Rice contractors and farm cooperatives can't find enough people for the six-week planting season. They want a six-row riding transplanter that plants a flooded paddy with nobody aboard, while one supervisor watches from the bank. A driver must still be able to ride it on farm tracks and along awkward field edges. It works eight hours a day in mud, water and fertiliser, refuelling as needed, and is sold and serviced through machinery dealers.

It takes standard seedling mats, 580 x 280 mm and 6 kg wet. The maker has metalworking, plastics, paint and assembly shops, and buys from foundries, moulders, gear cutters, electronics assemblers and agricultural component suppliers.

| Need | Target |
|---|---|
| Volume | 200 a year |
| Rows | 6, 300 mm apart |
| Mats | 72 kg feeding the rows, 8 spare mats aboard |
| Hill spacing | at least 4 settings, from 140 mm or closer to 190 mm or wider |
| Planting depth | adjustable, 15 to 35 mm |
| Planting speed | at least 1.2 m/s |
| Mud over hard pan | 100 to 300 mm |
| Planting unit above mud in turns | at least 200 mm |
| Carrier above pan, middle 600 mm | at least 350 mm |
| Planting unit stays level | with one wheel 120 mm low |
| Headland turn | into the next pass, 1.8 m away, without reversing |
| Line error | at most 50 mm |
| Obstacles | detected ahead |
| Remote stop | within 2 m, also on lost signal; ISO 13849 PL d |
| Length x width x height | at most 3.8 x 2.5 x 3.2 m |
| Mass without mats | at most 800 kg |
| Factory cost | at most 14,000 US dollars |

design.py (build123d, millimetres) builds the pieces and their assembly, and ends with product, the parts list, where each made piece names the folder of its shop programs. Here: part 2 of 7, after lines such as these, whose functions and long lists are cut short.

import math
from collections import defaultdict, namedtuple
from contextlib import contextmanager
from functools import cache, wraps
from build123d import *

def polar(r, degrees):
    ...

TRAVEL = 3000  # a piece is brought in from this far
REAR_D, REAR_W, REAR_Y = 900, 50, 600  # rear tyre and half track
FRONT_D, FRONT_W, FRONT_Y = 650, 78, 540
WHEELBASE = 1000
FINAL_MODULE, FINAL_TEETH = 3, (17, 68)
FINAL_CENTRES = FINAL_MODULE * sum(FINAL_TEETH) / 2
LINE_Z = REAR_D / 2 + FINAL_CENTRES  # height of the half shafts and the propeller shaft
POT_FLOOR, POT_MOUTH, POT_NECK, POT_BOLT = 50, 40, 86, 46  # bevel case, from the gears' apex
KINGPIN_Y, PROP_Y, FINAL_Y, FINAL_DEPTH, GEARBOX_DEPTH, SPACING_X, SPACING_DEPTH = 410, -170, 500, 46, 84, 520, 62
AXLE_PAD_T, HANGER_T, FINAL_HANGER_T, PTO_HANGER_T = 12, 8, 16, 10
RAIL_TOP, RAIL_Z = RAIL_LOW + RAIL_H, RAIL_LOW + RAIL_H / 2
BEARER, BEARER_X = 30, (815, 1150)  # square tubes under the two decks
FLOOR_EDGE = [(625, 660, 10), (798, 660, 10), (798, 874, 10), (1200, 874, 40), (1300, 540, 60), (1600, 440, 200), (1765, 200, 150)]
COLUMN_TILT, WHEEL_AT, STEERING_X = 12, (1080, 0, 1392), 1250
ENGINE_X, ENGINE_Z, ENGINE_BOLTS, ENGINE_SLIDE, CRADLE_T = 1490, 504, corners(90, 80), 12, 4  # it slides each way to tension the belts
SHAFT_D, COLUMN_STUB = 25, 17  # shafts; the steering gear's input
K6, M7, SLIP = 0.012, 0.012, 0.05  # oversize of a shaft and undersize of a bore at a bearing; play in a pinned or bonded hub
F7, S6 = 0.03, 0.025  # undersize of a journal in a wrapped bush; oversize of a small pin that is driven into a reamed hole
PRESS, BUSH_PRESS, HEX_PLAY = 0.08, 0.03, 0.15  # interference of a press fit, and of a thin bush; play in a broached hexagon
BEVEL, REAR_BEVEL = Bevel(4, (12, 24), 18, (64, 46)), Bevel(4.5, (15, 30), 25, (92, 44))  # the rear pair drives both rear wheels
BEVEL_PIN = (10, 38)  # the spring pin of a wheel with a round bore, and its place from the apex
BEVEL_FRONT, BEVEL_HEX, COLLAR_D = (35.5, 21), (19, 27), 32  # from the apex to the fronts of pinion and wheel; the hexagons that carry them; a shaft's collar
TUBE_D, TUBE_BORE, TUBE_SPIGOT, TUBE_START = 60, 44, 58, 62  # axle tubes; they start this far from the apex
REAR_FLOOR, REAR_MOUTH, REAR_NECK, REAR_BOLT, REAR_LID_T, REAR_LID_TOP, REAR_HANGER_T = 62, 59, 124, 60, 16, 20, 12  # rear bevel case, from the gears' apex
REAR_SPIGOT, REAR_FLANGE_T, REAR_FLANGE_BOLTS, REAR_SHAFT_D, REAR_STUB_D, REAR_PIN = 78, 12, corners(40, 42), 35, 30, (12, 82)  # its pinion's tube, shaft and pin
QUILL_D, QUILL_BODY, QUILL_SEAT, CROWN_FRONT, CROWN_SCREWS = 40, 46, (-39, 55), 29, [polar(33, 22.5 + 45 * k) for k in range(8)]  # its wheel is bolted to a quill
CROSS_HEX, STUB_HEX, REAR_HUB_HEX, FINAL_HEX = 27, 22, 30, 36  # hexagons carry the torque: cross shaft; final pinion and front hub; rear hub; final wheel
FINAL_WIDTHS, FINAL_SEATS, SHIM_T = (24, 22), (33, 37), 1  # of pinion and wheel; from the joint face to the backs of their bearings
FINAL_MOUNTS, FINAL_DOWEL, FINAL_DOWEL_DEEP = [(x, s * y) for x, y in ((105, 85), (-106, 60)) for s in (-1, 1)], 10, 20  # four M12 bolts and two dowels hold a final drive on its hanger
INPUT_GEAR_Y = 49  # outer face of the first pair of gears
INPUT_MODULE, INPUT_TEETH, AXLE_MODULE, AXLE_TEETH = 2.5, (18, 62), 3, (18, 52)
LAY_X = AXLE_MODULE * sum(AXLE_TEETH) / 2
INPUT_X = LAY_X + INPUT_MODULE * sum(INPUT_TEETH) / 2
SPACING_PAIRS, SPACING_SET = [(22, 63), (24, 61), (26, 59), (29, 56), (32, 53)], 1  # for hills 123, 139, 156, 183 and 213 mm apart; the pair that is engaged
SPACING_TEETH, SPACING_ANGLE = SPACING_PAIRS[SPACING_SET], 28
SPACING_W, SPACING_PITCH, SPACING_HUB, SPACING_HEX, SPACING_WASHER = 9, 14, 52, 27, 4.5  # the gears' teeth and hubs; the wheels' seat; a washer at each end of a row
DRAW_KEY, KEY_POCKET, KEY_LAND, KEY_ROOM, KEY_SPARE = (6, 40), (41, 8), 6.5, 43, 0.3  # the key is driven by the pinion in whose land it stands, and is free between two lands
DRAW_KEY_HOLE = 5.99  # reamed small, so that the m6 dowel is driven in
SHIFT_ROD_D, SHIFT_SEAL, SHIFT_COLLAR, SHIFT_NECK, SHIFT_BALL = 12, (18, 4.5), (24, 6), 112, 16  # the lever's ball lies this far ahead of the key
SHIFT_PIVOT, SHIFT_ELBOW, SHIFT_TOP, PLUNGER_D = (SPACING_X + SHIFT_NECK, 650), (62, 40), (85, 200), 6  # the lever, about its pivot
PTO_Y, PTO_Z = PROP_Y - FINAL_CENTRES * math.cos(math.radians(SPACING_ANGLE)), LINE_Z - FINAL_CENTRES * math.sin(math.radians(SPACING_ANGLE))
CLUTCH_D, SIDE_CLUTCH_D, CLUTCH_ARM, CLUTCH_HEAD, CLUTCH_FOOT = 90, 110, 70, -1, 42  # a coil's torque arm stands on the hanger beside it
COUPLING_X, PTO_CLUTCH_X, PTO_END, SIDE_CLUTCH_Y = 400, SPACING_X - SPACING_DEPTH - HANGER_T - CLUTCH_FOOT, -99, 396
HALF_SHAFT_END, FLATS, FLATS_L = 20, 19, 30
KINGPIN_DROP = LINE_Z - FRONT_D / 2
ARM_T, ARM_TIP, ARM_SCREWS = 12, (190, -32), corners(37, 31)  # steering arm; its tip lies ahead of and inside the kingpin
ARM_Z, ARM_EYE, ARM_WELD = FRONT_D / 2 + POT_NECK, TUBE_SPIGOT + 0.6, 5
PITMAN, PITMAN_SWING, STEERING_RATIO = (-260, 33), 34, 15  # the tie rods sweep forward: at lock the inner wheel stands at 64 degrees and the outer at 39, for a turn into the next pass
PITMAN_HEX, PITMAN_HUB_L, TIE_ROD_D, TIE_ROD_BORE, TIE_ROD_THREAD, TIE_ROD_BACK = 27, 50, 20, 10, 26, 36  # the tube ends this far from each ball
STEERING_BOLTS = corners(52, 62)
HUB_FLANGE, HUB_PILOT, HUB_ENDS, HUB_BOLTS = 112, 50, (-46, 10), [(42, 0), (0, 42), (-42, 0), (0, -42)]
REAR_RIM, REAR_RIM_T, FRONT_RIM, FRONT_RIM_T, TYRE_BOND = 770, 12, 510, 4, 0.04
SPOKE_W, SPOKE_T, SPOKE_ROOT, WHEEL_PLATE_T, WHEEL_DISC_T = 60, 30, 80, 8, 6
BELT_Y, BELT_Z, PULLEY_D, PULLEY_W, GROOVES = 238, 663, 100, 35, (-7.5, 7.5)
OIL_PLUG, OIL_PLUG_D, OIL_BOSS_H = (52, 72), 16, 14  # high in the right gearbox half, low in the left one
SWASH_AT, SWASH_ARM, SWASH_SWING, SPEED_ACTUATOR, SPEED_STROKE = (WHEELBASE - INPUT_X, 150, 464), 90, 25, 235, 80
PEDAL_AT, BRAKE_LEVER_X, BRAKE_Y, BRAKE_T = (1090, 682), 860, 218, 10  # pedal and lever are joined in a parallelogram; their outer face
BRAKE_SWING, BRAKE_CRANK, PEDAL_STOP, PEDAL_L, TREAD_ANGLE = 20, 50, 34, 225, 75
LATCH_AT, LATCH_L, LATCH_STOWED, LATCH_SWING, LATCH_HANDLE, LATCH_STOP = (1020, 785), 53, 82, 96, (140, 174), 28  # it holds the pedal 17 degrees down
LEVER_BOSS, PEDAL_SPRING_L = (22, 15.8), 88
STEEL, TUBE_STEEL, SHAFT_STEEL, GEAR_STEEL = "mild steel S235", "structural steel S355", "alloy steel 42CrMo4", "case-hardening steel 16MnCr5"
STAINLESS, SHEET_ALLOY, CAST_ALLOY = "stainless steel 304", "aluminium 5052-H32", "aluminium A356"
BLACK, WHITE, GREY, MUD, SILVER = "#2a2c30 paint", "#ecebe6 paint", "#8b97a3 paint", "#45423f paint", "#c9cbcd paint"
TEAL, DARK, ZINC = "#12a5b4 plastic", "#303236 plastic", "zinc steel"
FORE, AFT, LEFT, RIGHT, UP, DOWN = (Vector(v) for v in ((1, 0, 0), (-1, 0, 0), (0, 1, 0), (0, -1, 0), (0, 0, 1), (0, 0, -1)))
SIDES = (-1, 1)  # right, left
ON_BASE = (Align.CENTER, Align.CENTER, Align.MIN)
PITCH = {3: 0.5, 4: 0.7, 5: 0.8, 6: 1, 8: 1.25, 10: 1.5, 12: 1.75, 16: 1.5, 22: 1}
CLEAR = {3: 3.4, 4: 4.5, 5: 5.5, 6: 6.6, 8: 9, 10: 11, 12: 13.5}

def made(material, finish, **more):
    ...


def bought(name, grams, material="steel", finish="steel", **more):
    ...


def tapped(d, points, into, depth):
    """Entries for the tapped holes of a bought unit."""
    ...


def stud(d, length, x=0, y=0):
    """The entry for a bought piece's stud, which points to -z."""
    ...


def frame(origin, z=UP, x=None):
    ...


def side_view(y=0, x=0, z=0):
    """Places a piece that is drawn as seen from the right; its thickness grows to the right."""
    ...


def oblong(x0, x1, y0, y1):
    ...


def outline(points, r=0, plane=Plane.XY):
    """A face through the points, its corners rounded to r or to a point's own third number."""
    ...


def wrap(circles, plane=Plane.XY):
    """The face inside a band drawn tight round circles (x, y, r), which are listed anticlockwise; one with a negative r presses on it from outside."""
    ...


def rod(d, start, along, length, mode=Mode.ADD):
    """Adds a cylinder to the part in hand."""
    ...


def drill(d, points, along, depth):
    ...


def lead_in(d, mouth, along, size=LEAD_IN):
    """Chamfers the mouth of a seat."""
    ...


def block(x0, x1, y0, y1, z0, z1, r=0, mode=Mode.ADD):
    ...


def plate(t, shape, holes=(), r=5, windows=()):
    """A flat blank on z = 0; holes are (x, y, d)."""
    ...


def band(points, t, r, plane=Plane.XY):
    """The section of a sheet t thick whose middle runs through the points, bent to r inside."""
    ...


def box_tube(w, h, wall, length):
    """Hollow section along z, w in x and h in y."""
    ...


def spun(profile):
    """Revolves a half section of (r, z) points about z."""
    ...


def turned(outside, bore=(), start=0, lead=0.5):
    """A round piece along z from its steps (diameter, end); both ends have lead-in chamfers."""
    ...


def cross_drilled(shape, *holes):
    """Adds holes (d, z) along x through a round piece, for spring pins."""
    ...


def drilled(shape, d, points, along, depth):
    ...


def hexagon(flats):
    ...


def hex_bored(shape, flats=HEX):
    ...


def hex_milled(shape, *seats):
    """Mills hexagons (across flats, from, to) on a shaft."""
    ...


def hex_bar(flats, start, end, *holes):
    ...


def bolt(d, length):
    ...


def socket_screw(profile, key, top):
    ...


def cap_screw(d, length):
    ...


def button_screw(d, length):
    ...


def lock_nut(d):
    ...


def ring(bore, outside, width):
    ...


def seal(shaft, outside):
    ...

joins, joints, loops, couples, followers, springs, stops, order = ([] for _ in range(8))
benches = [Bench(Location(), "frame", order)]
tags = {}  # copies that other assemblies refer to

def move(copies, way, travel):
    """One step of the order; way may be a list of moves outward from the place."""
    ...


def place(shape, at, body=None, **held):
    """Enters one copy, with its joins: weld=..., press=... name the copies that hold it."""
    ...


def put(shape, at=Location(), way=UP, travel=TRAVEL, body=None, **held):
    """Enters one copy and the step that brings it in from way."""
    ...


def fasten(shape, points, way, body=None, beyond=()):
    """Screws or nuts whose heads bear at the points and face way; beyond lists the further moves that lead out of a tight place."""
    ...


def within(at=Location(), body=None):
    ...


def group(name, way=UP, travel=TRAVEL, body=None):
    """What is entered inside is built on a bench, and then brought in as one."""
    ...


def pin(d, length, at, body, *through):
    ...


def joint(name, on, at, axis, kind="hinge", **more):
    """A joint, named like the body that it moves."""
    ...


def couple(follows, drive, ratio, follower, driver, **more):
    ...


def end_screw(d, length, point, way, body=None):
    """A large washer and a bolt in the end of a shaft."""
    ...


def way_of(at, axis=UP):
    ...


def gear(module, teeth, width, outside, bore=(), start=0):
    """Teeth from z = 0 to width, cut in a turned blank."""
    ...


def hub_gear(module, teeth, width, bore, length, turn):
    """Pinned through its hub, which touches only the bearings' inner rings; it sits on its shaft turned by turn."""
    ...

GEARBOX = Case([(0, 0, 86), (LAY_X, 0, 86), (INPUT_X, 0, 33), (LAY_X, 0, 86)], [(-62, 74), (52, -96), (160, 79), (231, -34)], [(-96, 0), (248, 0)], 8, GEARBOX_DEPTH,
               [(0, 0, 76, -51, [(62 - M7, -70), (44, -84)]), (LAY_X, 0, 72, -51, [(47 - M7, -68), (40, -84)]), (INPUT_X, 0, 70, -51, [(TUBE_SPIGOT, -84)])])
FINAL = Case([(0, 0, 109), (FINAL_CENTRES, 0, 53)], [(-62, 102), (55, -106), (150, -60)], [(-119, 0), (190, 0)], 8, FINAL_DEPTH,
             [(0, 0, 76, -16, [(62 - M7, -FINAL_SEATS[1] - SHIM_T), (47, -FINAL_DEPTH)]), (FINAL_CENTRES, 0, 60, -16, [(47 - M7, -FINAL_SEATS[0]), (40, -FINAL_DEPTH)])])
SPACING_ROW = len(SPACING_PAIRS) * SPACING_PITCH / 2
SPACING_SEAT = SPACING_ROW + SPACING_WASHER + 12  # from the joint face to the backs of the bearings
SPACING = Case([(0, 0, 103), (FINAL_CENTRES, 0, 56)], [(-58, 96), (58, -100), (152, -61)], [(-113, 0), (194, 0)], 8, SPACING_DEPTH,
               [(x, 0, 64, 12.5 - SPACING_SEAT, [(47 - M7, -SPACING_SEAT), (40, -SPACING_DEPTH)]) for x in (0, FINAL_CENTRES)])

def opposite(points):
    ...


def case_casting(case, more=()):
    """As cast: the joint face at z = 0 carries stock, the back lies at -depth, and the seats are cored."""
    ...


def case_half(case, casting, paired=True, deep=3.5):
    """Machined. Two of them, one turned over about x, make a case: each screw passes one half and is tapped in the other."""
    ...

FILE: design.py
@bought("oil filler plug M16x1.5 with breather and sealing ring", 10, "PA6", "#c0281e plastic", threads=stud(OIL_PLUG_D, 12))
def make_filler_plug():
    return turned([(OIL_PLUG_D, 0), (24, 10)], start=-12)


@bought("magnetic screw plug DIN908 M16x1.5 with sealing ring, hexagon socket 8", 22, finish=ZINC, threads=stud(OIL_PLUG_D, 12))
def make_drain_plug():
    return socket_screw([(0, -12), (OIL_PLUG_D / 2, -12), (OIL_PLUG_D / 2, 0), (10.5, 0), (10.5, 3), (0, 3)], 8, 3)


def reducer_casting():
    return case_casting(FINAL, [Pos(*p) * Face(Wire.make_circle(14)) for p in FINAL_MOUNTS])


@made(CAST_ALLOY, MUD)
def make_reducer_half():
    """Six M8 screws close the case; the bolts that carry it pass through both halves."""
    with BuildPart() as half:
        add(case_half(FINAL, reducer_casting()))
        drill(CLEAR[12], FINAL_MOUNTS, DOWN, FINAL_DEPTH)
        drill(FINAL_DOWEL, [(*p, -FINAL_DEPTH) for p in FINAL.dowels], UP, FINAL_DOWEL_DEEP + 2)
    return half.part


@made(CAST_ALLOY, MUD)
def make_spacing_case_half():
    return case_half(SPACING, case_casting(SPACING), deep=4.25)


# ---------------------------------------------------------------- Shafts, tubes and gears of the drive train
def axle_tube(end, far_spigot=0, spigot=POT_NECK - TUBE_START, d=TUBE_D, far_seat=14):
    """Pressed into a bevel case's neck, with a bearing seat at each end; z runs from the gears' apex."""
    outside = [(TUBE_SPIGOT + PRESS, TUBE_START + spigot), (d, end - far_spigot)] + [(TUBE_SPIGOT + PRESS, end)] * bool(far_spigot)
    return turned(outside, [(47 - M7, BEVEL.back[0] + 16), (TUBE_BORE, end - far_seat), (47 - M7, end)], TUBE_START)


def pinion_shaft(steps, *seats, holes=()):
    """A bolt in its end draws the pinion along the hexagon to the shoulder."""
    start = BEVEL_FRONT[0] + 0.5
    blank = turned(steps, start=start)
    shaft = drilled(cross_drilled(blank, *holes), 8, [(0, 0, start)], UP, 20)
    shaft = hex_milled(drilled(shaft, 12, [(0, 0, steps[-1][1])], DOWN, 23) if seats else shaft, (BEVEL_HEX[0], start, BEVEL.back[0]), *seats)
    shaft.blank = blank
    return shaft


def plain_shaft(start, end, *holes, d=SHAFT_D):
    return cross_drilled(turned([(d + K6, end)], start=start, lead=1), *holes)


FRONT_TUBE_END, KINGPIN_END, TORQUE_TUBE_END = KINGPIN_Y - GEARBOX_DEPTH + 10, KINGPIN_DROP - BEVEL.back[1] + 2, 300
SEALED_SEAT, TORQUE_TUBE_BORE = 22, 56  # a seat for a bearing and an oil seal
ALONG_NECK = frame((0, 0, 0), FORE, UP)  # from a bevel case to what lies in its neck
BEVEL_X = WHEELBASE - LAY_X


@made(TUBE_STEEL, MUD)
def make_front_axle_tube():
    return axle_tube(FRONT_TUBE_END, 10, far_seat=SEALED_SEAT)


@made(TUBE_STEEL, "steel")
def make_kingpin():
    """The steering arm is its flange."""
    return axle_tube(KINGPIN_END, spigot=POT_NECK + ARM_T - TUBE_START, d=TUBE_D - 0.08)


@made(TUBE_STEEL, MUD)
def make_torque_tube():
    back, collar = REAR_BEVEL.back[0], REAR_NECK + REAR_FLANGE_T
    return turned([(REAR_SPIGOT + BUSH_PRESS, collar), (80, collar + 10), (72, TORQUE_TUBE_END)], [(62 - M7, back + 14), (TORQUE_TUBE_BORE, TORQUE_TUBE_END - SEALED_SEAT), (62 - M7, TORQUE_TUBE_END)], back - 2)


@made(STEEL, MUD)
def make_torque_tube_flange():
    return plate(REAR_FLANGE_T, oblong(-52, 52, -54, 54), [(0, 0, REAR_SPIGOT + 0.6), *[(*p, CLEAR[12]) for p in REAR_FLANGE_BOLTS]], 10)


@made(TUBE_STEEL, "steel")
def make_spigot_ring():
    return turned([(TUBE_SPIGOT + PRESS, POT_NECK + 10)], [(40, POT_NECK + 10)], TUBE_START)


@made(SHAFT_STEEL, "steel")
def make_half_shaft():
    """Hardened."""
    end = KINGPIN_Y - HALF_SHAFT_END
    stub = pinion_shaft([(SHAFT_D + K6, end)])
    with BuildPart() as shaft:
        add(stub)
        for s in SIDES:
            block(*sorted((s * FLATS / 2, s * 20)), -20, 20, end - FLATS_L, end, mode=Mode.SUBTRACT)
    shaft.part.blank, shaft.part.hexagons = stub.blank, stub.hexagons
    return shaft.part


@made(SHAFT_STEEL, "steel")
def make_kingpin_shaft():
    """Hardened."""
    shoulder, end = KINGPIN_DROP - BEVEL.back[1], KINGPIN_DROP - BEVEL_FRONT[1]
    return pinion_shaft([(SHAFT_D + K6, shoulder), (COLLAR_D, end)], (BEVEL_HEX[1], shoulder, end))


@made(SHAFT_STEEL, "steel")
def make_lay_shaft():
    return pinion_shaft([(SHAFT_D + K6, 68 - PROP_Y)], holes=[(8, -7 - PROP_Y), (8, INPUT_GEAR_Y - 28 - PROP_Y)])


@made(SHAFT_STEEL, "steel")
def make_rear_pinion_shaft():
    shaft = turned([(REAR_STUB_D, REAR_BEVEL.back[0]), (REAR_SHAFT_D + K6, TORQUE_TUBE_END), (SHAFT_D + K6, COUPLING_X - 1)], start=50)
    return cross_drilled(shaft, REAR_PIN, (8, COUPLING_X - 18))


@made(SHAFT_STEEL, "steel")
def make_propeller_shaft():
    """Turned from hexagon bar, on which the five spacing wheels sit; its corners lie on x."""
    row, end, across = [BEVEL_X - SPACING_X + s * SPACING_ROW for s in SIDES], BEVEL_X - COUPLING_X - 1, Vector(*polar(1, SPACING_ANGLE))
    shaft = hex_milled(turned([(SHAFT_D + K6, row[0]), (COLLAR_D, row[1]), (SHAFT_D + K6, end)], start=-42, lead=1), (SPACING_HEX, *row))
    with BuildPart() as pinned:
        add(shaft)
        for d, z in (BEVEL_PIN, (8, end - 17)):
            drill(d, [UP * z - across * SHAFT_D], across, 2 * SHAFT_D)
    pinned.part.blank = shaft.blank
    return pinned.part


@made(SHAFT_STEEL, "steel")
def make_crown_quill():
    back, (low, high) = REAR_BEVEL.back[1], QUILL_SEAT
    blank = turned([(QUILL_D + K6, low), (QUILL_BODY, back), (84, high - 1), (QUILL_BODY, high), (QUILL_D + K6, REAR_MOUTH + REAR_LID_TOP)], start=-REAR_FLOOR)
    return drilled(hex_bored(blank, CROSS_HEX), 8, CROWN_SCREWS, UP, high)


@made(SHAFT_STEEL, ZINC)
def make_rear_cross_shaft():
    """It floats in the quill and the two side clutches, and so takes up what they lie out of line."""
    return hex_bar(CROSS_HEX, PROP_Y - SIDE_CLUTCH_Y + 1, PROP_Y + SIDE_CLUTCH_Y - 1)


@made(GEAR_STEEL, "steel")
def make_final_pinion_shaft():
    """The pinion is cut on it; its hexagon enters a side clutch."""
    width, far = FINAL_WIDTHS[0], FINAL_SEATS[0]
    start, collar = SIDE_CLUTCH_Y + 1 - FINAL_Y + width / 2, far - 16 - width / 2
    steps = [(SHAFT_D + K6, -collar), (32, 0), (FINAL_MODULE * (FINAL_TEETH[0] + 2), width), (32, width + collar), (SHAFT_D + K6, far + width / 2)]
    return hex_milled(gear(FINAL_MODULE, FINAL_TEETH[0], width, steps, (), start), (STUB_HEX, start, start + 39))


REAR_HUB_FACE, FRONT_HUB_FACE = REAR_Y + SPOKE_T / 2 - FINAL_Y, FRONT_Y - WHEEL_DISC_T / 2 - KINGPIN_Y


@made(SHAFT_STEEL, "steel")
def make_rear_wheel_shaft():
    half, end = FINAL_SEATS[1] - 18, REAR_HUB_FACE + HUB_ENDS[1] - 1
    blank = drilled(turned([(REAR_SHAFT_D + K6, -half), (42, half), (REAR_SHAFT_D + K6, end)], start=-FINAL_SEATS[1], lead=1), 12, [(0, 0, end)], DOWN, 32)
    return hex_milled(blank, (FINAL_HEX, -half, half), (REAR_HUB_HEX, REAR_HUB_FACE + HUB_ENDS[0], end))


@made(SHAFT_STEEL, "steel")
def make_front_wheel_shaft():
    """Hardened. Its collar and the bevel wheel's hexagon fill the room between the two bearings, and locate it both ways."""
    end = FRONT_HUB_FACE + HUB_ENDS[1] - 1
    blank = drilled(turned([(SHAFT_D + K6, -30), (COLLAR_D, BEVEL.back[1]), (SHAFT_D + K6, end)], start=-42, lead=1), 12, [(0, 0, end)], DOWN, 23)
    return hex_milled(blank, (BEVEL_HEX[1], BEVEL_FRONT[1], BEVEL.back[1]), (STUB_HEX, FRONT_HUB_FACE + HUB_ENDS[0], end))


@made(SHAFT_STEEL, ZINC)
def make_pto_shaft():
    return plain_shaft(PTO_END, PTO_CLUTCH_X - 1, (8, PTO_END + 12), (8, PTO_CLUTCH_X - 28))


@made(TUBE_STEEL, ZINC)
def make_sleeve_coupling():
    return cross_drilled(turned([(40, 35)], [(SHAFT_D + SLIP, 35)], -35), (8, -18), (8, 18))


@made(GEAR_STEEL, "steel")
def make_input_pinion():
    return hub_gear(INPUT_MODULE, INPUT_TEETH[0], 18, 20, 38, 90)


@made(GEAR_STEEL, "steel")
def make_input_wheel():
    return hub_gear(INPUT_MODULE, INPUT_TEETH[1], 18, SHAFT_D, 38, 90)


@made(GEAR_STEEL, "steel")
def make_axle_pinion():
    return hub_gear(AXLE_MODULE, AXLE_TEETH[0], 26, SHAFT_D, 44, 90)


RING_SCREWS = [polar(60, 45 + 90 * k) for k in range(4)]


@made(GEAR_STEEL, "steel")
def make_ring_gear():
    blank = gear(AXLE_MODULE, AXLE_TEETH[1], 24, [(AXLE_MODULE * (AXLE_TEETH[1] + 2), 24)], [(100 + SLIP, 24)])
    part = drilled(blank, 8, RING_SCREWS, UP, 24)
    part.gearing = blank.gearing
    return part


@made(GEAR_STEEL, "steel")
def make_final_wheel():
    """Its hub lies between the two taper bearings."""
    width = FINAL_WIDTHS[1]
    hub = FINAL_SEATS[1] - 18 - width / 2
    steps = [(47, 1 - hub), (58, 0), (FINAL_MODULE * (FINAL_TEETH[1] + 2), width), (58, width + hub - 1), (47, width + hub)]
    return hex_bored(gear(FINAL_MODULE, FINAL_TEETH[1], width, steps, (), -hub), FINAL_HEX)


@bought("limited-slip bevel differential, 500 N m, trunnions 35, side gears for 19 mm flats", 4200, "ductile iron")
def make_differential():
    with BuildPart() as unit:
        add(turned([(35, -56), (42, -48), (138, -40), (100, 26), (42, 56), (35, 70)], start=-70))
        for s in SIDES:
            drill(SHAFT_D + 0.1, [(0, 0, 70 * s)], DOWN * s, 71 - HALF_SHAFT_END - FLATS_L)
            block(-FLATS / 2 - 0.05, FLATS / 2 + 0.05, -12.6, 12.6, *sorted((s * (HALF_SHAFT_END - 1), s * 55)), mode=Mode.SUBTRACT)
        drill(CLEAR[8], [(*p, -48) for p in RING_SCREWS], UP, 8)
    return unit.part


PTO_CLUTCH = "single-position electromagnetic tooth clutch with saw teeth that drive forward only and standing coil, 12 V 2.5 A, engaged by current and opened by springs, 200 N m, bores 25"
SIDE_CLUTCH = "electromagnetic tooth clutch with standing coil, 12 V 3 A, spring engaged, 630 N m, hexagon bores 27 and 22"


def clutch_rotor(d, hub):
    return turned([(hub, -18), (d, 0), (hub, 18.2), (hub + 8, 21), (hub, 40)], start=-40)


def clutch_coil(d, hub):
    """It rides on the clutch's hub and locates it; its arm keeps it from turning."""
    with BuildPart() as coil:
        with Locations((0, 0, 0.5)):
            add(ring(hub + 0.2, d, 17.5))
        block(d / 2 - 8, CLUTCH_ARM + 10, -10, 10, 14, 18, 4)
        rod(16, (CLUTCH_ARM, 0, CLUTCH_HEAD), UP, CLUTCH_FOOT - CLUTCH_HEAD)
        drill(CLEAR[8], [(CLUTCH_ARM, 0, CLUTCH_HEAD)], UP, CLUTCH_FOOT - CLUTCH_HEAD)
    return coil.part


@bought(PTO_CLUTCH, 1300, finish="blackened steel")
def make_clutch():
    """Stops the planter when it is lifted, and whenever the stop button is pressed."""
    return cross_drilled(drilled(clutch_rotor(CLUTCH_D, 42), SHAFT_D + SLIP, [(0, 0, -40)], UP, 80), (8, -28), (8, 28))


@bought(PTO_CLUTCH, 700, finish=ZINC)
def make_clutch_coil():
    return clutch_coil(CLUTCH_D, 42)


@bought(SIDE_CLUTCH, 2100, finish="blackened steel")
def make_side_clutch():
    """Frees the inner rear wheel in a turn."""
    with BuildPart() as clutch:
        add(hex_bored(clutch_rotor(SIDE_CLUTCH_D, 50), STUB_HEX))
        extrude(hexagon(CROSS_HEX + HEX_PLAY), -40, mode=Mode.SUBTRACT)
    return clutch.part


@bought(SIDE_CLUTCH, 1100, finish=ZINC)
def make_side_clutch_coil():
    return clutch_coil(SIDE_CLUTCH_D, 50)


HST = "hydrostatic transmission: swash pump and 21 cc hydraulic motor, with spring return to neutral, wet brake that is sprung on while the engine stands, brake lever with switch that opens the by-pass and then applies the brake, speed sensor, twin gear pump, suction strainer and spin-on filter"
HST_SCREWS = opposite(GEARBOX.screws[2:])
HST_INPUT, HST_BRAKE = (INPUT_X, BELT_Z - LINE_Z), (WHEELBASE - BRAKE_LEVER_X, PEDAL_AT[1] - LINE_Z)


@bought(HST, 11500, "aluminium", "#77797c paint")
def make_transmission():
    """Drawn on the gearbox: x runs aft from the front axle, y up, z to the left."""
    face = GEARBOX_DEPTH
    with BuildPart() as case:
        extrude(wrap([(*HST_SCREWS[0], 13), (INPUT_X + 20, -35, 28), (INPUT_X + 20, 90, 34), (INPUT_X - 20, 90, 34)], Plane.XY.offset(face)), 10, dir=UP)
        block(INPUT_X - 52, INPUT_X + 52, -60, 124, face + 10, 200, 22)
        rod(TUBE_SPIGOT - 0.05, (INPUT_X, 0, face), DOWN, 20)
        rod(70, (INPUT_X - 12, -18, 200), UP, 22)
        rod(50, (*HST_INPUT, 200), UP, 18)
        rod(66, (INPUT_X + 50, -18, 165), FORE, 75)  # oil filter
        extrude(wrap([(*HST_BRAKE, 18), (INPUT_X - 30, HST_BRAKE[1] - 6, 22)], Plane.XY.offset(160)), 40, dir=UP)
        drill(18.1, [(*HST_BRAKE, 170)], UP, 30)
        drill(CLEAR[8], [(*p, face) for p in HST_SCREWS], UP, 10)
        drill(17, [(*HST_SCREWS[1], face + 10)], UP, 150)
        drill(20.1, [(INPUT_X, 0, face - 20)], UP, 40)
        drill(SHAFT_D + 0.1, [(*HST_INPUT, 178)], UP, 40)
        drill(18.1, [(INPUT_X, -60, SWASH_AT[1])], LEFT, 30)
    return case.part


@bought(HST, 200)
def make_transmission_output():
    return cross_drilled(turned([(20, 103.9)], start=INPUT_GEAR_Y - 38), (8, INPUT_GEAR_Y - 28))


KEY_AT = frame((SHAFT_D / 2 - 4, 0, BELT_Y), FORE, UP)
PULLEY_SEAT, PULLEY_END = BELT_Y - PULLEY_W / 2, BELT_Y + PULLEY_W / 2 - 0.5
SHAFT_END_THREAD = tapped(12, [(0, 0, PULLEY_END)], DOWN, 22)


@bought("parallel key DIN6885 A 8 x 7 x 32, steel C45", 13)
def make_parallel_key():
    with BuildPart() as key:
        with BuildSketch():
            SlotOverall(32, 8)
        extrude(amount=7)
    return key.part


def keyed_shaft(start):
    with BuildPart() as shaft:
        add(turned([(SHAFT_D, PULLEY_SEAT - 2), (32, PULLEY_SEAT), (SHAFT_D, PULLEY_END)], start=start))
        drill(12, [(0, 0, PULLEY_END)], DOWN, 22)
        add(KEY_AT * make_parallel_key(), mode=Mode.SUBTRACT)
    return shaft.part


@bought(HST, 300, threads=SHAFT_END_THREAD)
def make_transmission_input():
    return keyed_shaft(178.1)


@bought(HST, 300, finish=ZINC, threads=tapped(8, [(0, -SWASH_ARM, 0)], UP, 12))
def make_swash_arm():
    with BuildPart() as arm:
        extrude(wrap([(0, 0, 16), (0, -SWASH_ARM, 11)]), 12, dir=UP)
        rod(18, (0, 0, 12), UP, LINE_Z - 30.1 - SWASH_AT[2] - 12)
        drill(8, [(0, -SWASH_ARM, 0)], UP, 12)
    return arm.part


BRAKE_REST = 90 + BRAKE_SWING / 2
BRAKE_EYE = polar(BRAKE_CRANK, BRAKE_REST)


@bought(HST, 280, finish=ZINC, threads=tapped(8, [(*BRAKE_EYE, 0)], UP, BRAKE_T))
def make_brake_lever():
    with BuildPart() as lever:
        add(plate(BRAKE_T, wrap([(0, 0, 16), (*BRAKE_EYE, 11)]), [(*BRAKE_EYE, 8)]))
        rod(18, (0, 0, BRAKE_T), UP, BRAKE_Y - 170.1 - BRAKE_T)
    return lever.part


ENGINE = "air-cooled petrol twin, 614 cc, 13.5 kW at 3600 rpm, electric start, 12 V 30 A alternator, fuel pump, muffler, keyed shaft 25"


@bought(ENGINE, 42500, "aluminium", "#4c4e52 paint", threads=tapped(12, [(*p, 0) for p in ENGINE_BOLTS], UP, 32))
def make_engine():
    crank = BELT_Z - ENGINE_Z
    with BuildPart() as engine:
        block(-115, 115, -105, 105, 0, 24, 12)
        extrude(outline([(-100, 24), (100, 24), (125, 150), (90, 262), (-90, 262), (-125, 150)], 25, Plane.XZ), 130, both=True)
        rod(270, (0, -130, crank), RIGHT, 60)
        rod(90, (0, 130, crank), LEFT, 82)
        for s in SIDES:
            with Locations(*[Pos(0, 20 * s, crank) * Rot(0, 26 * s, 0) * Pos(0, 0, h) for h in range(120, 220, 16)]):
                Box(104, 140, 6)
            with Locations(Pos(0, 20 * s, crank) * Rot(0, 26 * s, 0) * Pos(0, 0, 165)):
                Box(78, 112, 160)
        block(-60, 60, -170, -60, 280, 400, 25)
        rod(100, (-80, -225, 58), FORE, 195)  # muffler
        rod(26, (115, -225, 58), FORE, 35)
        rod(30, (70, -225, 58), LEFT, 100)
        drill(SHAFT_D + 0.1, [(0, 212, crank)], RIGHT, 40)
        drill(12, ENGINE_BOLTS, UP, 32)
    return engine.part


@bought(ENGINE, 320, threads=SHAFT_END_THREAD)
def make_crankshaft():
    return keyed_shaft(172.1)

@bought("V-belt pulley SPA 95, two grooves, bore 25 with keyway", 1300, "cast iron", "blackened steel")
def make_pulley():
    r, w, bore = PULLEY_D / 2, PULLEY_W / 2, (SHAFT_D + SLIP) / 2
    grooves = [(r - deep, z + side) for z in GROOVES for deep, side in ((0, -6.35), (14, -1.8), (14, 1.8), (0, 6.35))]
    with BuildPart() as pulley:
        add(spun([(bore, -w), (r, -w), *grooves, (r, w), (bore, w)]))
        block(0, SHAFT_D / 2 + 3.3, -4.02, 4.02, -w, w, mode=Mode.SUBTRACT)
    return pulley.part


def keyed_pulley(at, body):
    with within(at, body):
        put(make_parallel_key(), KEY_AT, FORE, 20)
        pulley = put(make_pulley(), Pos(0, 0, BELT_Y))
        end_screw(12, 20, (0, 0, PULLEY_SEAT + PULLEY_W), UP)
    return pulley


@bought("cogged wedge belt XPA 1682, 12.7 x 10", 180, "rubber", "black rubber")
def make_drive_belt():
    r, span = PULLEY_D / 2, ENGINE_X - WHEELBASE + INPUT_X
    with BuildPart() as belt:
        section = outline([(r, -6.35), (r, 6.35), (r - 10, 3.1), (r - 10, -3.1)], plane=Plane.YZ)
        for at in (Location(), Pos(span, 0) * Rot(0, 0, 180)):
            extrude(at * section, span, dir=way_of(at, FORE))
            revolve(at * section, Axis(at.position, UP), 180)
    return belt.part


def actuator_barrel(length, stroke):
    """Its eye lies at the origin about z; the rod's eye, at mid-stroke, at x = length."""
    end = length - stroke / 2 - 30
    with BuildPart() as barrel:
        block(-11, 20, -11, 11, -7.75, 7.75, 10)
        extrude(wrap([(0, 0, 18), (38, 0, 20)], Plane.YZ.offset(18)), 26, dir=FORE)
        rod(34, (18, 0, 0), FORE, end - 18)
        rod(36, (18, 38, 0), FORE, 105)
        drill(20.1, [(20, 0, 0)], FORE, end)
        drill(10.1, [(0, 0, -10)], UP, 20)
    return barrel.part


def actuator_rod(length, stroke):
    with BuildPart() as part:
        rod(20, (23 + stroke / 2, 0, 0), FORE, length - stroke / 2 - 49)
        block(length - 28, length + 11, -9.9, 9.9, -7.75, 7.75, 6)
        drill(10.1, [(length, 0, -10)], UP, 20)
    return part.part


SPEED_DRIVE = "linear actuator 12 V 3 A, 200 N, 18 mm/s, stroke 80, ball screw that runs back when the current is off, with potentiometer and CAN driver"


@bought(SPEED_DRIVE, 750, "aluminium", "aluminium")
def make_speed_actuator():
    return actuator_barrel(SPEED_ACTUATOR, SPEED_STROKE)


@bought(SPEED_DRIVE, 150, finish="chrome")
def make_speed_actuator_rod():
    return actuator_rod(SPEED_ACTUATOR, SPEED_STROKE)


@bought("shoulder screw ISO 7379 10 x 16, M8", 25, finish="blackened steel", threads=stud(8, 11))
def make_shoulder_screw():
    return socket_screw([(0, -11), (4, -11), (4, 0), (5, 0), (5, 16), (8, 16), (8, 23), (0, 23)], 5, 23)


PTO_BEARING = "oval flange bearing unit UCFL205, bore 25"
PTO_BOLTS, PTO_FLANGE_T = [(0, 49.5 * s) for s in SIDES], 14


@bought(PTO_BEARING, 450, "cast iron", "#2d5a48 paint")
def make_flange_bearing():
    with BuildPart() as unit:
        extrude(wrap([(*PTO_BOLTS[0], 15.5), (0, 0, 34), (*PTO_BOLTS[1], 15.5), (0, 0, 34)]), PTO_FLANGE_T, dir=UP)
        rod(64, (0, 0, PTO_FLANGE_T), UP, 27 - PTO_FLANGE_T)
        drill(33.9, [(0, 0, 0)], UP, 27)
        drill(16, PTO_BOLTS, UP, PTO_FLANGE_T)
    return unit.part


@bought(PTO_BEARING, 150)
def make_flange_bearing_insert():
    return turned([(33.7, 35.8)], [(SHAFT_D, 35.8)], 1.7)


# ---------------------------------------------------------------- Wheels
def hub(flats):
    """The wheel seats on z = 0."""
    blank = turned([(HUB_PILOT, -12), (HUB_FLANGE, 0), (HUB_PILOT, HUB_ENDS[1])], start=HUB_ENDS[0])
    return drilled(hex_bored(blank, flats), 12, HUB_BOLTS, DOWN, 12)


@made(TUBE_STEEL, MUD)
def make_rear_hub():
    return hub(REAR_HUB_HEX)


@made(TUBE_STEEL, MUD)
def make_front_hub():
    return hub(STUB_HEX)


WHEEL_HOLES = [(0, 0, HUB_PILOT + 0.5)] + [(*p, CLEAR[12]) for p in HUB_BOLTS]
SPOKE_ANGLES = (40, 160, 280)
SPOKE_L = round(math.sqrt((REAR_RIM / 2 - REAR_RIM_T) ** 2 - (SPOKE_W / 2) ** 2) - SPOKE_ROOT - 0.05, 1)


@made(TUBE_STEEL, MUD)
def make_rear_wheel_plate():
    return plate(WHEEL_PLATE_T, [p for a in SPOKE_ANGLES for p in ((*polar(245, a - 9), 10), (*polar(245, a + 9), 10), (*polar(120, a + 60), 150))], WHEEL_HOLES)


@made(STEEL, MUD)
def make_spoke():
    return box_tube(SPOKE_T, SPOKE_W, 2, SPOKE_L)


@made(TUBE_STEEL, MUD)
def make_rear_rim():
    return ring(REAR_RIM - 2 * REAR_RIM_T, REAR_RIM, REAR_W - 6)


@made(STEEL, MUD)
def make_front_rim():
    return ring(FRONT_RIM - 2 * FRONT_RIM_T, FRONT_RIM, FRONT_W - 8)


@made(TUBE_STEEL, MUD)
def make_front_wheel_disc():
    return plate(WHEEL_DISC_T, Face(Wire.make_circle(FRONT_RIM / 2 - FRONT_RIM_T - 0.2)), WHEEL_HOLES)


@bought("solid lugged paddy tyre 900 x 50, for bonding to a steel rim", 9000, "rubber", "#3d3a38 rubber")
def make_rear_tyre():
    r, seat = REAR_D / 2, REAR_RIM / 2 + TYRE_BOND
    with BuildPart() as tyre:
        add(spun([(seat, -REAR_W / 2), (r - 30, -REAR_W / 2), (r - 14, -8), (r - 14, 8), (r - 30, REAR_W / 2), (seat, REAR_W / 2)]))
        with PolarLocations(0, 24):
            add(plate(REAR_W + 24, [(seat + 8, -12), (r - 0.2, -13), (r - 0.2, 13), (seat + 8, 12)], r=0).moved(Pos(0, 0, -REAR_W / 2 - 12)))
    return tyre.part


@bought("solid lugged tyre 650 x 78, for bonding to a steel rim", 8500, "rubber", "#3d3a38 rubber")
def make_front_tyre():
    r, seat, w = FRONT_D / 2, FRONT_RIM / 2 + TYRE_BOND, FRONT_W / 2
    with BuildPart() as tyre:
        add(spun([(seat, 2 - w), (r - 35, -w), (r - 10, 10 - w), (r, -10), (r, 10), (r - 10, w - 10), (r - 35, w), (seat, w - 2)]))
        with Locations(*[Rot(0, 0, 15 * k + 3.75 * s) * Pos(r, 0, s * w) for k in range(24) for s in SIDES]):
            Box(44, 34, 50, mode=Mode.SUBTRACT)
    return tyre.part


def wheel(name, at):
    rear = "rear" in name
    with within(at, name):
        put(make_rear_hub() if rear else make_front_hub())
        end_screw(12, 20, (0, 0, HUB_ENDS[1]), UP)
        with group(name):
            middle = -SPOKE_T / 2 if rear else WHEEL_DISC_T / 2
            web = put(make_rear_wheel_plate() if rear else make_front_wheel_disc())
            spokes = [put(make_spoke(), Rot(0, 0, a) * frame((SPOKE_ROOT, 0, middle), FORE, UP), DOWN, weld=web) for a in SPOKE_ANGLES * rear]
            rim = put(make_rear_rim() if rear else make_front_rim(), Pos(0, 0, middle - (REAR_W - 6 if rear else FRONT_W - 8) / 2), DOWN, weld=spokes or web)
            tags[name] = put(make_rear_tyre() if rear else make_front_tyre(), Pos(0, 0, middle), DOWN, glue=rim)
        fasten(bolt(12, 20), [(*p, WHEEL_PLATE_T if rear else WHEEL_DISC_T) for p in HUB_BOLTS], UP)


# ---------------------------------------------------------------- Steering
def steering_arm(side):
    """Drawn about the kingpin, x forward; the kingpin passes through it, and is welded in the chamfer below, which is dressed flush."""
    tip = (ARM_TIP[0], side * ARM_TIP[1])
    with BuildPart() as arm:
        add(plate(ARM_T, wrap([(0, 0, 60), (*tip, 16)]), [(0, 0, ARM_EYE), (*tip, 12), *[(*p, CLEAR[8]) for p in ARM_SCREWS]]))
        lead_in(ARM_EYE, (0, 0, 0), UP, ARM_WELD)
    return arm.part


@made(STEEL, MUD)
def make_right_steering_arm():
    return steering_arm(-1)


@made(STEEL, MUD)
def make_left_steering_arm():
    return steering_arm(1)


@made(STEEL, BLACK)
def make_pitman_arm():
    return plate(ARM_T, wrap([(0, 0, 34), (*PITMAN, 16), (PITMAN[0], -PITMAN[1], 16)]), [(0, 0, CLEAR[12]), *[(PITMAN[0], s * PITMAN[1], 12) for s in SIDES]])


@made(STEEL, BLACK)
def make_pitman_hub():
    return hex_bored(turned([(50, PITMAN_HUB_L)]), PITMAN_HEX)


ROD_END = "rod end M12 male, bore 12, sealed, with spacer collars"
BALL_HALF = 13  # over the ball's spacer collars
TIE_ROD_L = math.dist((WHEELBASE + ARM_TIP[0], KINGPIN_Y + ARM_TIP[1]), (STEERING_X + PITMAN[0], PITMAN[1]))


@bought(ROD_END, 85, finish=ZINC, threads=[{"male": True, "d": 12, "pitch": PITCH[12], "from": [21, 0, 0], "to": [54, 0, 0]}])
def make_rod_end():
    with BuildPart() as end:
        Cylinder(16, 12.4)
        rod(12, (12, 0, 0), FORE, 42)
        Sphere(11.15, mode=Mode.SUBTRACT)
    return end.part


@bought(ROD_END, 25, finish="chrome")
def make_rod_end_ball():
    with BuildPart() as ball:
        Sphere(11.1)
        Cylinder(8, 2 * BALL_HALF)
        Box(30, 30, 2 * BALL_HALF, mode=Mode.INTERSECT)
        Cylinder(6.02, 2 * BALL_HALF, mode=Mode.SUBTRACT)
    return ball.part


@made(TUBE_STEEL, ZINC)
def make_tie_rod():
    """A thick tube, tapped at both ends; it buckles at 95 kN."""
    length = round(TIE_ROD_L) - 2 * TIE_ROD_BACK
    return turned([(TIE_ROD_D, length)], [(12, TIE_ROD_THREAD), (TIE_ROD_BORE, length - TIE_ROD_THREAD), (12, length)], lead=0)


STEERING_GEAR = "power steering gearbox 15:1 with hydraulic booster, end stops and absolute angle sensor"
STEERING_SEAT = RAIL_TOP + HANGER_T
COLUMN = Vector(-math.sin(math.radians(COLUMN_TILT)), 0, math.cos(math.radians(COLUMN_TILT)))
COLUMN_AT = frame(WHEEL_AT, COLUMN, LEFT)  # z = 0 in the steering wheel's rim
on_column = lambda s: (COLUMN_AT * Pos(0, 0, s)).position


@bought(STEERING_GEAR, 6000, "ductile iron", "#55585c paint", threads=tapped(5, [on_column(-615) + LEFT * 18.7], RIGHT, 10))
def make_steering_gear():
    with BuildPart() as case:
        block(STEERING_X - 66, STEERING_X + 64, -76, 76, STEERING_SEAT, STEERING_SEAT + 10, 12)
        rod(108, (STEERING_X, 0, 590), UP, STEERING_SEAT - 590)
        rod(60, (STEERING_X, 0, 480), UP, 110)
        rod(50, on_column(-675), COLUMN, 45)
        rod(37.5, on_column(-630), COLUMN, 30)
        drill(COLLAR_D + 0.1, [(STEERING_X, 0, 480)], UP, 200)
        drill(COLUMN_STUB + 0.1, [on_column(-600)], -COLUMN, 130)
        drill(CLEAR[8], [(STEERING_X + x, y, STEERING_SEAT) for x, y in STEERING_BOLTS], UP, 10)
        drill(5, [on_column(-615) + LEFT * 19], RIGHT, 12)
    return case.part


PITMAN_SEAT = ARM_Z + ARM_T + 2, ARM_Z + ARM_T + PITMAN_HUB_L


@bought(STEERING_GEAR, 1400, threads=tapped(12, [(0, 0, PITMAN_SEAT[0])], UP, 26))
def make_steering_output():
    return hex_milled(drilled(turned([(COLLAR_D, 679.9)], start=PITMAN_SEAT[0]), 12, [(0, 0, PITMAN_SEAT[0])], UP, 26), (PITMAN_HEX, *PITMAN_SEAT))


@bought(STEERING_GEAR, 200)
def make_steering_input():
    return cross_drilled(turned([(COLUMN_STUB - 0.05, -560)], start=-729), (6, -578))


@made(STEEL, ZINC)
def make_column_shaft():
    socket = COLUMN_STUB / 2 + 0.1
    tube = spun([(socket, -597), (SHAFT_D / 2, -597), (SHAFT_D / 2, -15), (7.5, -15), (7.5, -556.3), (socket, -557)])
    return cross_drilled(tube, (6, -578), (6, -57), (6, -32))


@made(STEEL, BLACK)
def make_column_jacket():
    return drilled(ring(38, 42, 505).moved(Pos(0, 0, -630)), CLEAR[5], [(21, 0, -615)], AFT, 5)


STEERING_MOTOR = "steering ring motor 12 V 15 A, 10 N m rated, 20 N m peak, 100 rpm, with encoder, CAN driver and column clamp"


@bought(STEERING_MOTOR, 3600, "aluminium", "#5b4444 paint")
def make_steering_stator():
    with BuildPart() as stator:
        add(turned([(58, -125), (170, -66)], [(42, -125), (30, -120), (70.4, -66)], -160, 2))
        extrude(band([(76, -122), (76, -154), (26, -154)], 6, 6, Plane.YZ), 14, both=True)  # torque stay
    return stator.part


@bought(STEERING_MOTOR, 900, finish="blackened steel")
def make_steering_rotor():
    return cross_drilled(turned([(70, -66), (40, -49)], [(SHAFT_D + 0.1, -49)], -119.8), (6, -57))


@bought("steering wheel 440 with steel hub and spinner knob", 1500, "PP", "#7d8088 plastic")
def make_steering_wheel():
    with BuildPart() as rim:
        add(spun([(192, -14, 13), (220, -14, 13), (220, 14, 13), (192, 14, 13)]))
        rod(64, (0, 0, -47), UP, 36)
        for a in (90, 210, 330):
            rod(18, (*polar(20, a), -29), Vector(*polar(186, a), 29), 186)
        rod(12, (0, 206, 11), UP, 34)
        with Locations((0, 206, 55)):
            Sphere(22)
        drill(SHAFT_D + 0.1, [(0, 0, -47)], UP, 33)
        drill(6, [(-40, 0, -32)], FORE, 80)
    return rim.part


def steering_column():
    with within(COLUMN_AT):
        tags["column"] = put(make_column_shaft(), body="column")
        pin(6, 34, Pos(0, 0, -578), "column", tags["column"], tags["steering input"])
        tags["jacket"] = put(make_column_jacket())
        fasten(button_screw(5, 12), [(21, 0, -615)], FORE)


def steering_wheel():
    with within(COLUMN_AT):
        rotor = place(make_steering_rotor(), Location(), "column")
        move([place(make_steering_stator(), Location(), clamp=tags["jacket"]), rotor], UP, TRAVEL)
        pin(6, 34, Pos(0, 0, -57), "column", rotor, tags["column"])
        rim = put(make_steering_wheel(), body="column")
        pin(6, 60, Pos(0, 0, -32), "column", rim, tags["column"])


def steering_linkage():
    with group("steering gear"):
        tags["steering input"], output = place(make_steering_input(), COLUMN_AT, "column"), place(make_steering_output(), Pos(STEERING_X, 0), "steering")
        move([place(make_steering_gear(), Location()), tags["steering input"], output], UP, TRAVEL)
    fasten(cap_screw(8, 25), [(STEERING_X + x, y, STEERING_SEAT + 10) for x, y in STEERING_BOLTS], UP)
    with group("pitman arm", DOWN, body="steering"):
        arm = put(make_pitman_arm(), Pos(STEERING_X, 0, ARM_Z))
        put(make_pitman_hub(), Pos(STEERING_X, 0, ARM_Z + ARM_T), weld=arm)
    end_screw(12, 35, (STEERING_X, 0, ARM_Z), DOWN, "steering")
    joint("steering", "frame", (STEERING_X, 0, ARM_Z), UP, range=[-PITMAN_SWING, PITMAN_SWING])
    joint("column", "frame", WHEEL_AT, COLUMN)
    couple("column", "steering", -STEERING_RATIO, tags["steering input"], output, unit=True)
    for s, side in zip(SIDES, ("right", "left")):
        z = ARM_Z + ARM_T + BALL_HALF
        inner, outer = Vector(STEERING_X + PITMAN[0], s * PITMAN[1], z), Vector(WHEELBASE + ARM_TIP[0], s * (KINGPIN_Y + ARM_TIP[1]), z)
        way = (outer - inner).normalized()
        with group(f"{side} tie rod", [FORE * 110, LEFT * s * TRAVEL], body=f"{side} tie rod"):
            length = round(TIE_ROD_L) - 2 * TIE_ROD_BACK
            put(make_tie_rod(), frame((inner + outer - way * length) / 2, way, UP))
            for end, toward, body in ((inner, way, "steering"), (outer, -way, f"{side} knuckle")):
                with group(f"{side} rod end on {body}", -toward):
                    move([place(make_rod_end(), frame(end, UP, toward)), place(make_rod_end_ball(), Pos(end), body)], UP, TRAVEL)
                    put(lock_nut(12), frame((inner + outer - toward * length) / 2, -toward, UP), toward, 50)
        for end, body in ((inner, "steering"), (outer, f"{side} knuckle")):  # each bolt is screwed up through its arm, and stands as a stud
            fasten(bolt(12, 55), [end + DOWN * (BALL_HALF + ARM_T)], DOWN, body)
            fasten(lock_nut(12), [end + UP * BALL_HALF], UP, body, [LEFT * s * 120, DOWN * TRAVEL] * (body == "steering"))
        joint(f"{side} tie rod", "steering", inner, UP)
        loops.append({"between": [f"{side} tie rod", f"{side} knuckle"], "at": list(outer), "axis": list(UP)})


# ---------------------------------------------------------------- Hill spacing: five pairs in constant mesh and a draw key
SPACING_AT = frame((SPACING_X, PROP_Y, LINE_Z), AFT, Vector(0, PTO_Y - PROP_Y, PTO_Z - LINE_Z))
SPACING_Z = [(k + 0.5) * SPACING_PITCH - SPACING_ROW for k in range(len(SPACING_PAIRS))]
KEY_Z, KEY_END, SPACING_NOSE = SPACING_Z[SPACING_SET], SPACING_Z[-1] + KEY_SPARE, -SPACING_DEPTH - 2
SHIFT_GAP = SHIFT_BALL + 1
SHIFT_Y, SHIFT_DROP = PTO_Y + SHIFT_ROD_D / 2 + 1, SHIFT_PIVOT[1] - PTO_Z  # the lever lies beside the rod


def spacing_gear(teeth, length, bore=()):
    hub = (length - SPACING_W) / 2
    return gear(FINAL_MODULE, teeth, SPACING_W, [(SPACING_HUB, 0), (FINAL_MODULE * (teeth + 2), SPACING_W), (SPACING_HUB, SPACING_W + hub)], bore, -hub)


def spacing_wheel(pair):
    teeth = SPACING_PAIRS[pair][1]
    blank = hex_bored(spacing_gear(teeth, SPACING_PITCH), SPACING_HEX)
    return drilled_gear(blank, 25, [polar(round(FINAL_MODULE * teeth / 4) + 11, 45 * k) for k in range(8)], UP, SPACING_W)


def spacing_pinion(pair):
    """It runs free on its land, which has two pockets for the draw key."""
    length = SPACING_PITCH - 0.08
    blank = spacing_gear(SPACING_PAIRS[pair][0], length, [(KEY_ROOM, (SPACING_W - KEY_LAND) / 2), (COLLAR_D + SLIP, (SPACING_W + KEY_LAND) / 2), (KEY_ROOM, (SPACING_W + length) / 2)])
    with BuildPart() as pinion:
        add(blank)
        Box(*KEY_POCKET, 2 * SPACING_PITCH, mode=Mode.SUBTRACT)
    pinion.part.gearing = blank.gearing
    return pinion.part


@made(GEAR_STEEL, "steel")
def make_spacing_wheel_63():
    return spacing_wheel(0)


@made(GEAR_STEEL, "steel")
def make_spacing_wheel():
    return spacing_wheel(1)


@made(GEAR_STEEL, "steel")
def make_spacing_wheel_59():
    return spacing_wheel(2)


@made(GEAR_STEEL, "steel")
def make_spacing_wheel_56():
    return spacing_wheel(3)


@made(GEAR_STEEL, "steel")
def make_spacing_wheel_53():
    return spacing_wheel(4)


@made(GEAR_STEEL, "steel")
def make_spacing_pinion_22():
    return spacing_pinion(0)


@made(GEAR_STEEL, "steel")
def make_spacing_pinion():
    return spacing_pinion(1)


@made(GEAR_STEEL, "steel")
def make_spacing_pinion_26():
    return spacing_pinion(2)


@made(GEAR_STEEL, "steel")
def make_spacing_pinion_29():
    return spacing_pinion(3)


@made(GEAR_STEEL, "steel")
def make_spacing_pinion_32():
    return spacing_pinion(4)


@made("steel C45", "steel")
def make_spacing_washer():
    """Its nose touches only a bearing's inner ring."""
    return turned([(31, 1.5), (SPACING_HUB, SPACING_WASHER)], [(SHAFT_D + SLIP, SPACING_WASHER)], lead=0)


def spacing_shaft_blank():
    return turned([(SHAFT_D + K6, -SPACING_ROW), (COLLAR_D, SPACING_ROW), (SHAFT_D + K6, SPACING_X - PTO_CLUTCH_X - 1)], start=SPACING_NOSE, lead=1)


@made(SHAFT_STEEL, "steel")
def make_spacing_shaft():
    """Hardened. The shift rod slides in its bore; the draw key drives it by the sides of its slot, and stops at the ends."""
    across = Vector(*polar(1, SPACING_ANGLE))
    with BuildPart() as shaft:
        add(spacing_shaft_blank())
        drill(SHIFT_ROD_D + 0.1, [(0, 0, SPACING_NOSE)], UP, SPACING_ROW + 4 - SPACING_NOSE)
        drill(SHIFT_SEAL[0], [(0, 0, SPACING_NOSE)], UP, SHIFT_SEAL[1] + 0.5)
        with Locations((0, 0, SPACING_NOSE + SHIFT_SEAL[1] + 0.5)):
            Cone(SHIFT_SEAL[0] / 2, 0, 0.3 * SHIFT_SEAL[0], align=ON_BASE, mode=Mode.SUBTRACT)
        with BuildSketch(Plane.YZ):
            SlotOverall(2 * KEY_END + DRAW_KEY[0] + 0.05, DRAW_KEY[0] + 0.1, rotation=90)
        extrude(amount=COLLAR_D, both=True, mode=Mode.SUBTRACT)
        drill(8, [UP * (SPACING_X - PTO_CLUTCH_X - 28) - across * SHAFT_D], across, 2 * SHAFT_D)
    return shaft.part


@made("stainless steel 303", "steel")
def make_shift_rod():
    """Drawn about the draw key; the bearing and the seal pass over its two collars."""
    (d, w), front, back = SHIFT_COLLAR, -SHIFT_NECK - SHIFT_GAP / 2, -SHIFT_NECK + SHIFT_GAP / 2
    return cross_drilled(turned([(d, front), (SHIFT_ROD_D, back), (d, back + w), (SHIFT_ROD_D - F7, 8)], start=front - w, lead=1), (DRAW_KEY_HOLE, 0))


@bought("hardened dowel pin ISO 8734 6 x 40", 9)
def make_draw_key():
    return turned([(DRAW_KEY[0] + 0.012, DRAW_KEY[1] / 2)], start=-DRAW_KEY[1] / 2)


@bought("rod seal with wiper lip 12 x 18 x 4.5", 2, "rubber NBR", "black rubber")
def make_shift_rod_seal():
    return ring(SHIFT_ROD_D + 0.06, *SHIFT_SEAL)


def shift_angle(z):
    """How the lever stands, seen from the right, when the key is at z."""
    return -math.degrees(math.atan2(z, SHIFT_DROP))


@made(TUBE_STEEL, ZINC)
def make_lever_boss():
    return turned([LEVER_BOSS], [(10.06, LEVER_BOSS[1])])


@made(TUBE_STEEL, ZINC)
def make_spacing_lever():
    """Its ball lies between the shift rod's two collars."""
    low = -round(SHIFT_DROP) - 2.5
    with BuildSketch() as shape:
        add([wrap([(0, 0, 19), (*SHIFT_ELBOW, 12)]), wrap([(*SHIFT_ELBOW, 11), (*SHIFT_TOP, 14)]), outline([(-13, 0), (-4, low + 24), (-4, low), (4, low), (4, low + 24), (13, 0)])])
        with Locations((0, low)):
            Circle(SHIFT_BALL / 2)
    return plate(HANGER_T, shape.face(), [(0, 0, LEVER_BOSS[0] + 0.4), (*SHIFT_TOP, 12)])


@made(STEEL, BLACK)
def make_spacing_gate():
    """Drawn about the lever's pivot; it has a hole for each spacing."""
    holes = [(*tuple(Vector(SHIFT_TOP).rotate(Axis.Z, shift_angle(z)))[:2], PLUNGER_D + 0.4) for z in SPACING_Z]
    back, low = FLOOR_EDGE[0][0] - SHIFT_PIVOT[0], RAIL_TOP - SHIFT_PIVOT[1]
    shape = [(-16, -16, 12), (24, -16, 20), (70, 40, 40), (142, 184, 10), (92, 216, 100), (back + BEARER + 6, 230, 10), (back + BEARER + 6, low + 27, 2), (back + BEARER, low + 27, 0), (back + BEARER, low, 0), (back + 3, low, 0)]
    return plate(HANGER_T, shape, [(0, 0, 8), *holes], windows=[outline([(48, 85), (72, 85), (110, 168), (48, 192)], 8)])


PLUNGER = "stainless index plunger M12 x 8 with knob, sprung pin 6, travel 6"


@bought(PLUNGER, 22, STAINLESS, threads=stud(12, HANGER_T))
def make_index_plunger():
    with BuildPart() as body:
        rod(12, (0, 0, -HANGER_T), UP, HANGER_T + 18)
        extrude(hexagon(17), 6)
        drill(PLUNGER_D + 0.06, [(0, 0, -HANGER_T)], UP, HANGER_T + 18)
    return body.part


@bought(PLUNGER, 16, "PA6", "black plastic")
def make_plunger_knob():
    return turned([(PLUNGER_D, 18), (15, 30), (25, 39)], start=-HANGER_T - PLUNGER_D)


def spacing_gears(prop):
    """The bench is the spacing case's."""
    wheels, pinions, seat = [], [], SPACING_ROW + SPACING_WASHER
    with within(body="propeller shaft"):
        for make, z, (teeth, _) in zip((make_spacing_wheel_63, make_spacing_wheel, make_spacing_wheel_59, make_spacing_wheel_56, make_spacing_wheel_53), SPACING_Z, SPACING_PAIRS):
            wheels.append(put(make(), Pos(0, 0, z - SPACING_W / 2) * Rot(0, 0, 0 if teeth % 2 else 180)))
        for s in SIDES:
            put(make_spacing_washer(), frame((0, 0, s * seat), DOWN * s), UP * s)
    with within(Pos(FINAL_CENTRES, 0), "pto"), group("spacing pinions", FORE, 100):
        shaft = put(make_spacing_shaft())
        put(make_shift_rod_seal(), Pos(0, 0, SPACING_NOSE + 0.5), DOWN, press=shaft)
        tags["shift rod"] = put(make_shift_rod(), Pos(0, 0, KEY_Z), DOWN, body="shift rod")
        tags["draw key"] = put(make_draw_key(), frame((0, 0, KEY_Z), FORE), FORE, body="shift rod", press=tags["shift rod"])
        for make, z, pair in zip((make_spacing_pinion_22, make_spacing_pinion, make_spacing_pinion_26, make_spacing_pinion_29, make_spacing_pinion_32), SPACING_Z, SPACING_PAIRS):
            pinions.append(put(make(), Pos(0, 0, z - SPACING_W / 2), body="pto" if pair == SPACING_TEETH else f"free pinion {pair[0]}"))
        for s in SIDES:
            put(make_spacing_washer(), frame((0, 0, s * seat), DOWN * s), UP * s)
    halves = close_reducer(SPACING, make_spacing_case_half(), [(shaft, "pto", 6005, SPACING_SEAT), (prop, "propeller shaft", 6005, SPACING_SEAT)], cap_screw(8, 90))
    fasten(cap_screw(8, 90), [(*opposite(SPACING.screws)[0], SPACING_DEPTH)], UP)
    for s, half in zip(SIDES, halves):
        for x in (0, FINAL_CENTRES):
            put(seal(25, 40), Pos(x, 0, (SPACING_DEPTH - 3.5) * s - 3.5), UP * s, press=half)
    return shaft, wheels, pinions


def spacing_selector(shaft, wheels, pinions):
    """The lever is shifted with its plunger pulled while the machine creeps, until the key finds the next pinion's pockets."""
    on_axis, pulled = (SPACING_X, PTO_Y, PTO_Z), {"plunger": PLUNGER_D}
    engaged = -SPACING_TEETH[1] / SPACING_TEETH[0]
    for pair, wheel, pinion in zip(SPACING_PAIRS, wheels, pinions):
        if pair == SPACING_TEETH:
            couple("pto", "propeller shaft", engaged, pinion, wheel)
        else:
            joint(f"free pinion {pair[0]}", "pto", on_axis, FORE)
            couple(f"free pinion {pair[0]}", "propeller shaft", -pair[1] / pair[0] - engaged, pinion, wheel)
    slide, ratio = [z - KEY_Z for z in (-KEY_END, KEY_END)], KEY_END / shift_angle(KEY_END)
    swing = [z / ratio for z in slide[::-1]]
    with within(side_view(SHIFT_Y, *SHIFT_PIVOT) * Rot(0, 0, shift_angle(KEY_Z))):
        top = frame((*SHIFT_TOP, -HANGER_T), DOWN)
        with group("spacing lever", DOWN, 40, "spacing lever"):
            lever = put(make_spacing_lever(), Pos(0, 0, -HANGER_T))
            put(make_lever_boss(), frame((0, 0, 1), DOWN), weld=lever)
        fasten(make_shoulder_screw(), [(0, 0, 1)], DOWN)
        tags["plunger"] = benches[-1].at * top
        joint("spacing lever", "frame", (0, 0, -HANGER_T / 2), UP, range=swing, after=pulled, holds_by=["Plunger knob-1", "Spacing gate-1"])
        joint("plunger", "spacing lever", top.position, DOWN, "slide", range=[0, PLUNGER_D], holds_by="hand")
    joint("shift rod", "pto", (SPACING_X - SPACING_NOSE, PTO_Y, PTO_Z), AFT, "slide", range=slide)
    stops.extend({"joint": name, "at": a, "between": [tags["draw key"], shaft]} for name, ends in (("spacing lever", swing), ("shift rod", slide)) for a in ends)
    couple("shift rod", "spacing lever", ratio, "Shift rod-1", lever)  # the ball works between the collars like one tooth in a rack


# ---------------------------------------------------------------- Foot brake and parking latch, left of the console
BRACKET_Y, BRAKE_SPAN, BRAKE_LINK_T = BRAKE_Y - BRAKE_T - 2, PEDAL_AT[0] - BRAKE_LEVER_X, 6  # the bracket's outer face; the link
PEDAL_PIN = polar(PEDAL_STOP, BRAKE_REST)
PEDAL_ANCHOR = (PEDAL_PIN[0] - PEDAL_SPRING_L, PEDAL_PIN[1])
TREAD_AT = Pos(*polar(PEDAL_L, BRAKE_REST)) * Rot(0, 0, TREAD_ANGLE)  # its y looks at the rider
TREAD_SCREWS = [(18, 0), (-18, 0)]
LATCH_PIVOT = (LATCH_AT[0] - PEDAL_AT[0], LATCH_AT[1] - PEDAL_AT[1])


def arc_slot(centre, r, start, swing, d):
    """For a pin of diameter d that swings clockwise from start, and stops at both ends."""
    spare = math.degrees(0.18 / r)
    with BuildSketch() as slot:
        SlotArc(Edge.make_three_point_arc(*[Vector(centre) + Vector(*polar(r, start - a)) for a in (spare, swing / 2, swing - spare)]), d + 0.4)
    return slot.face()
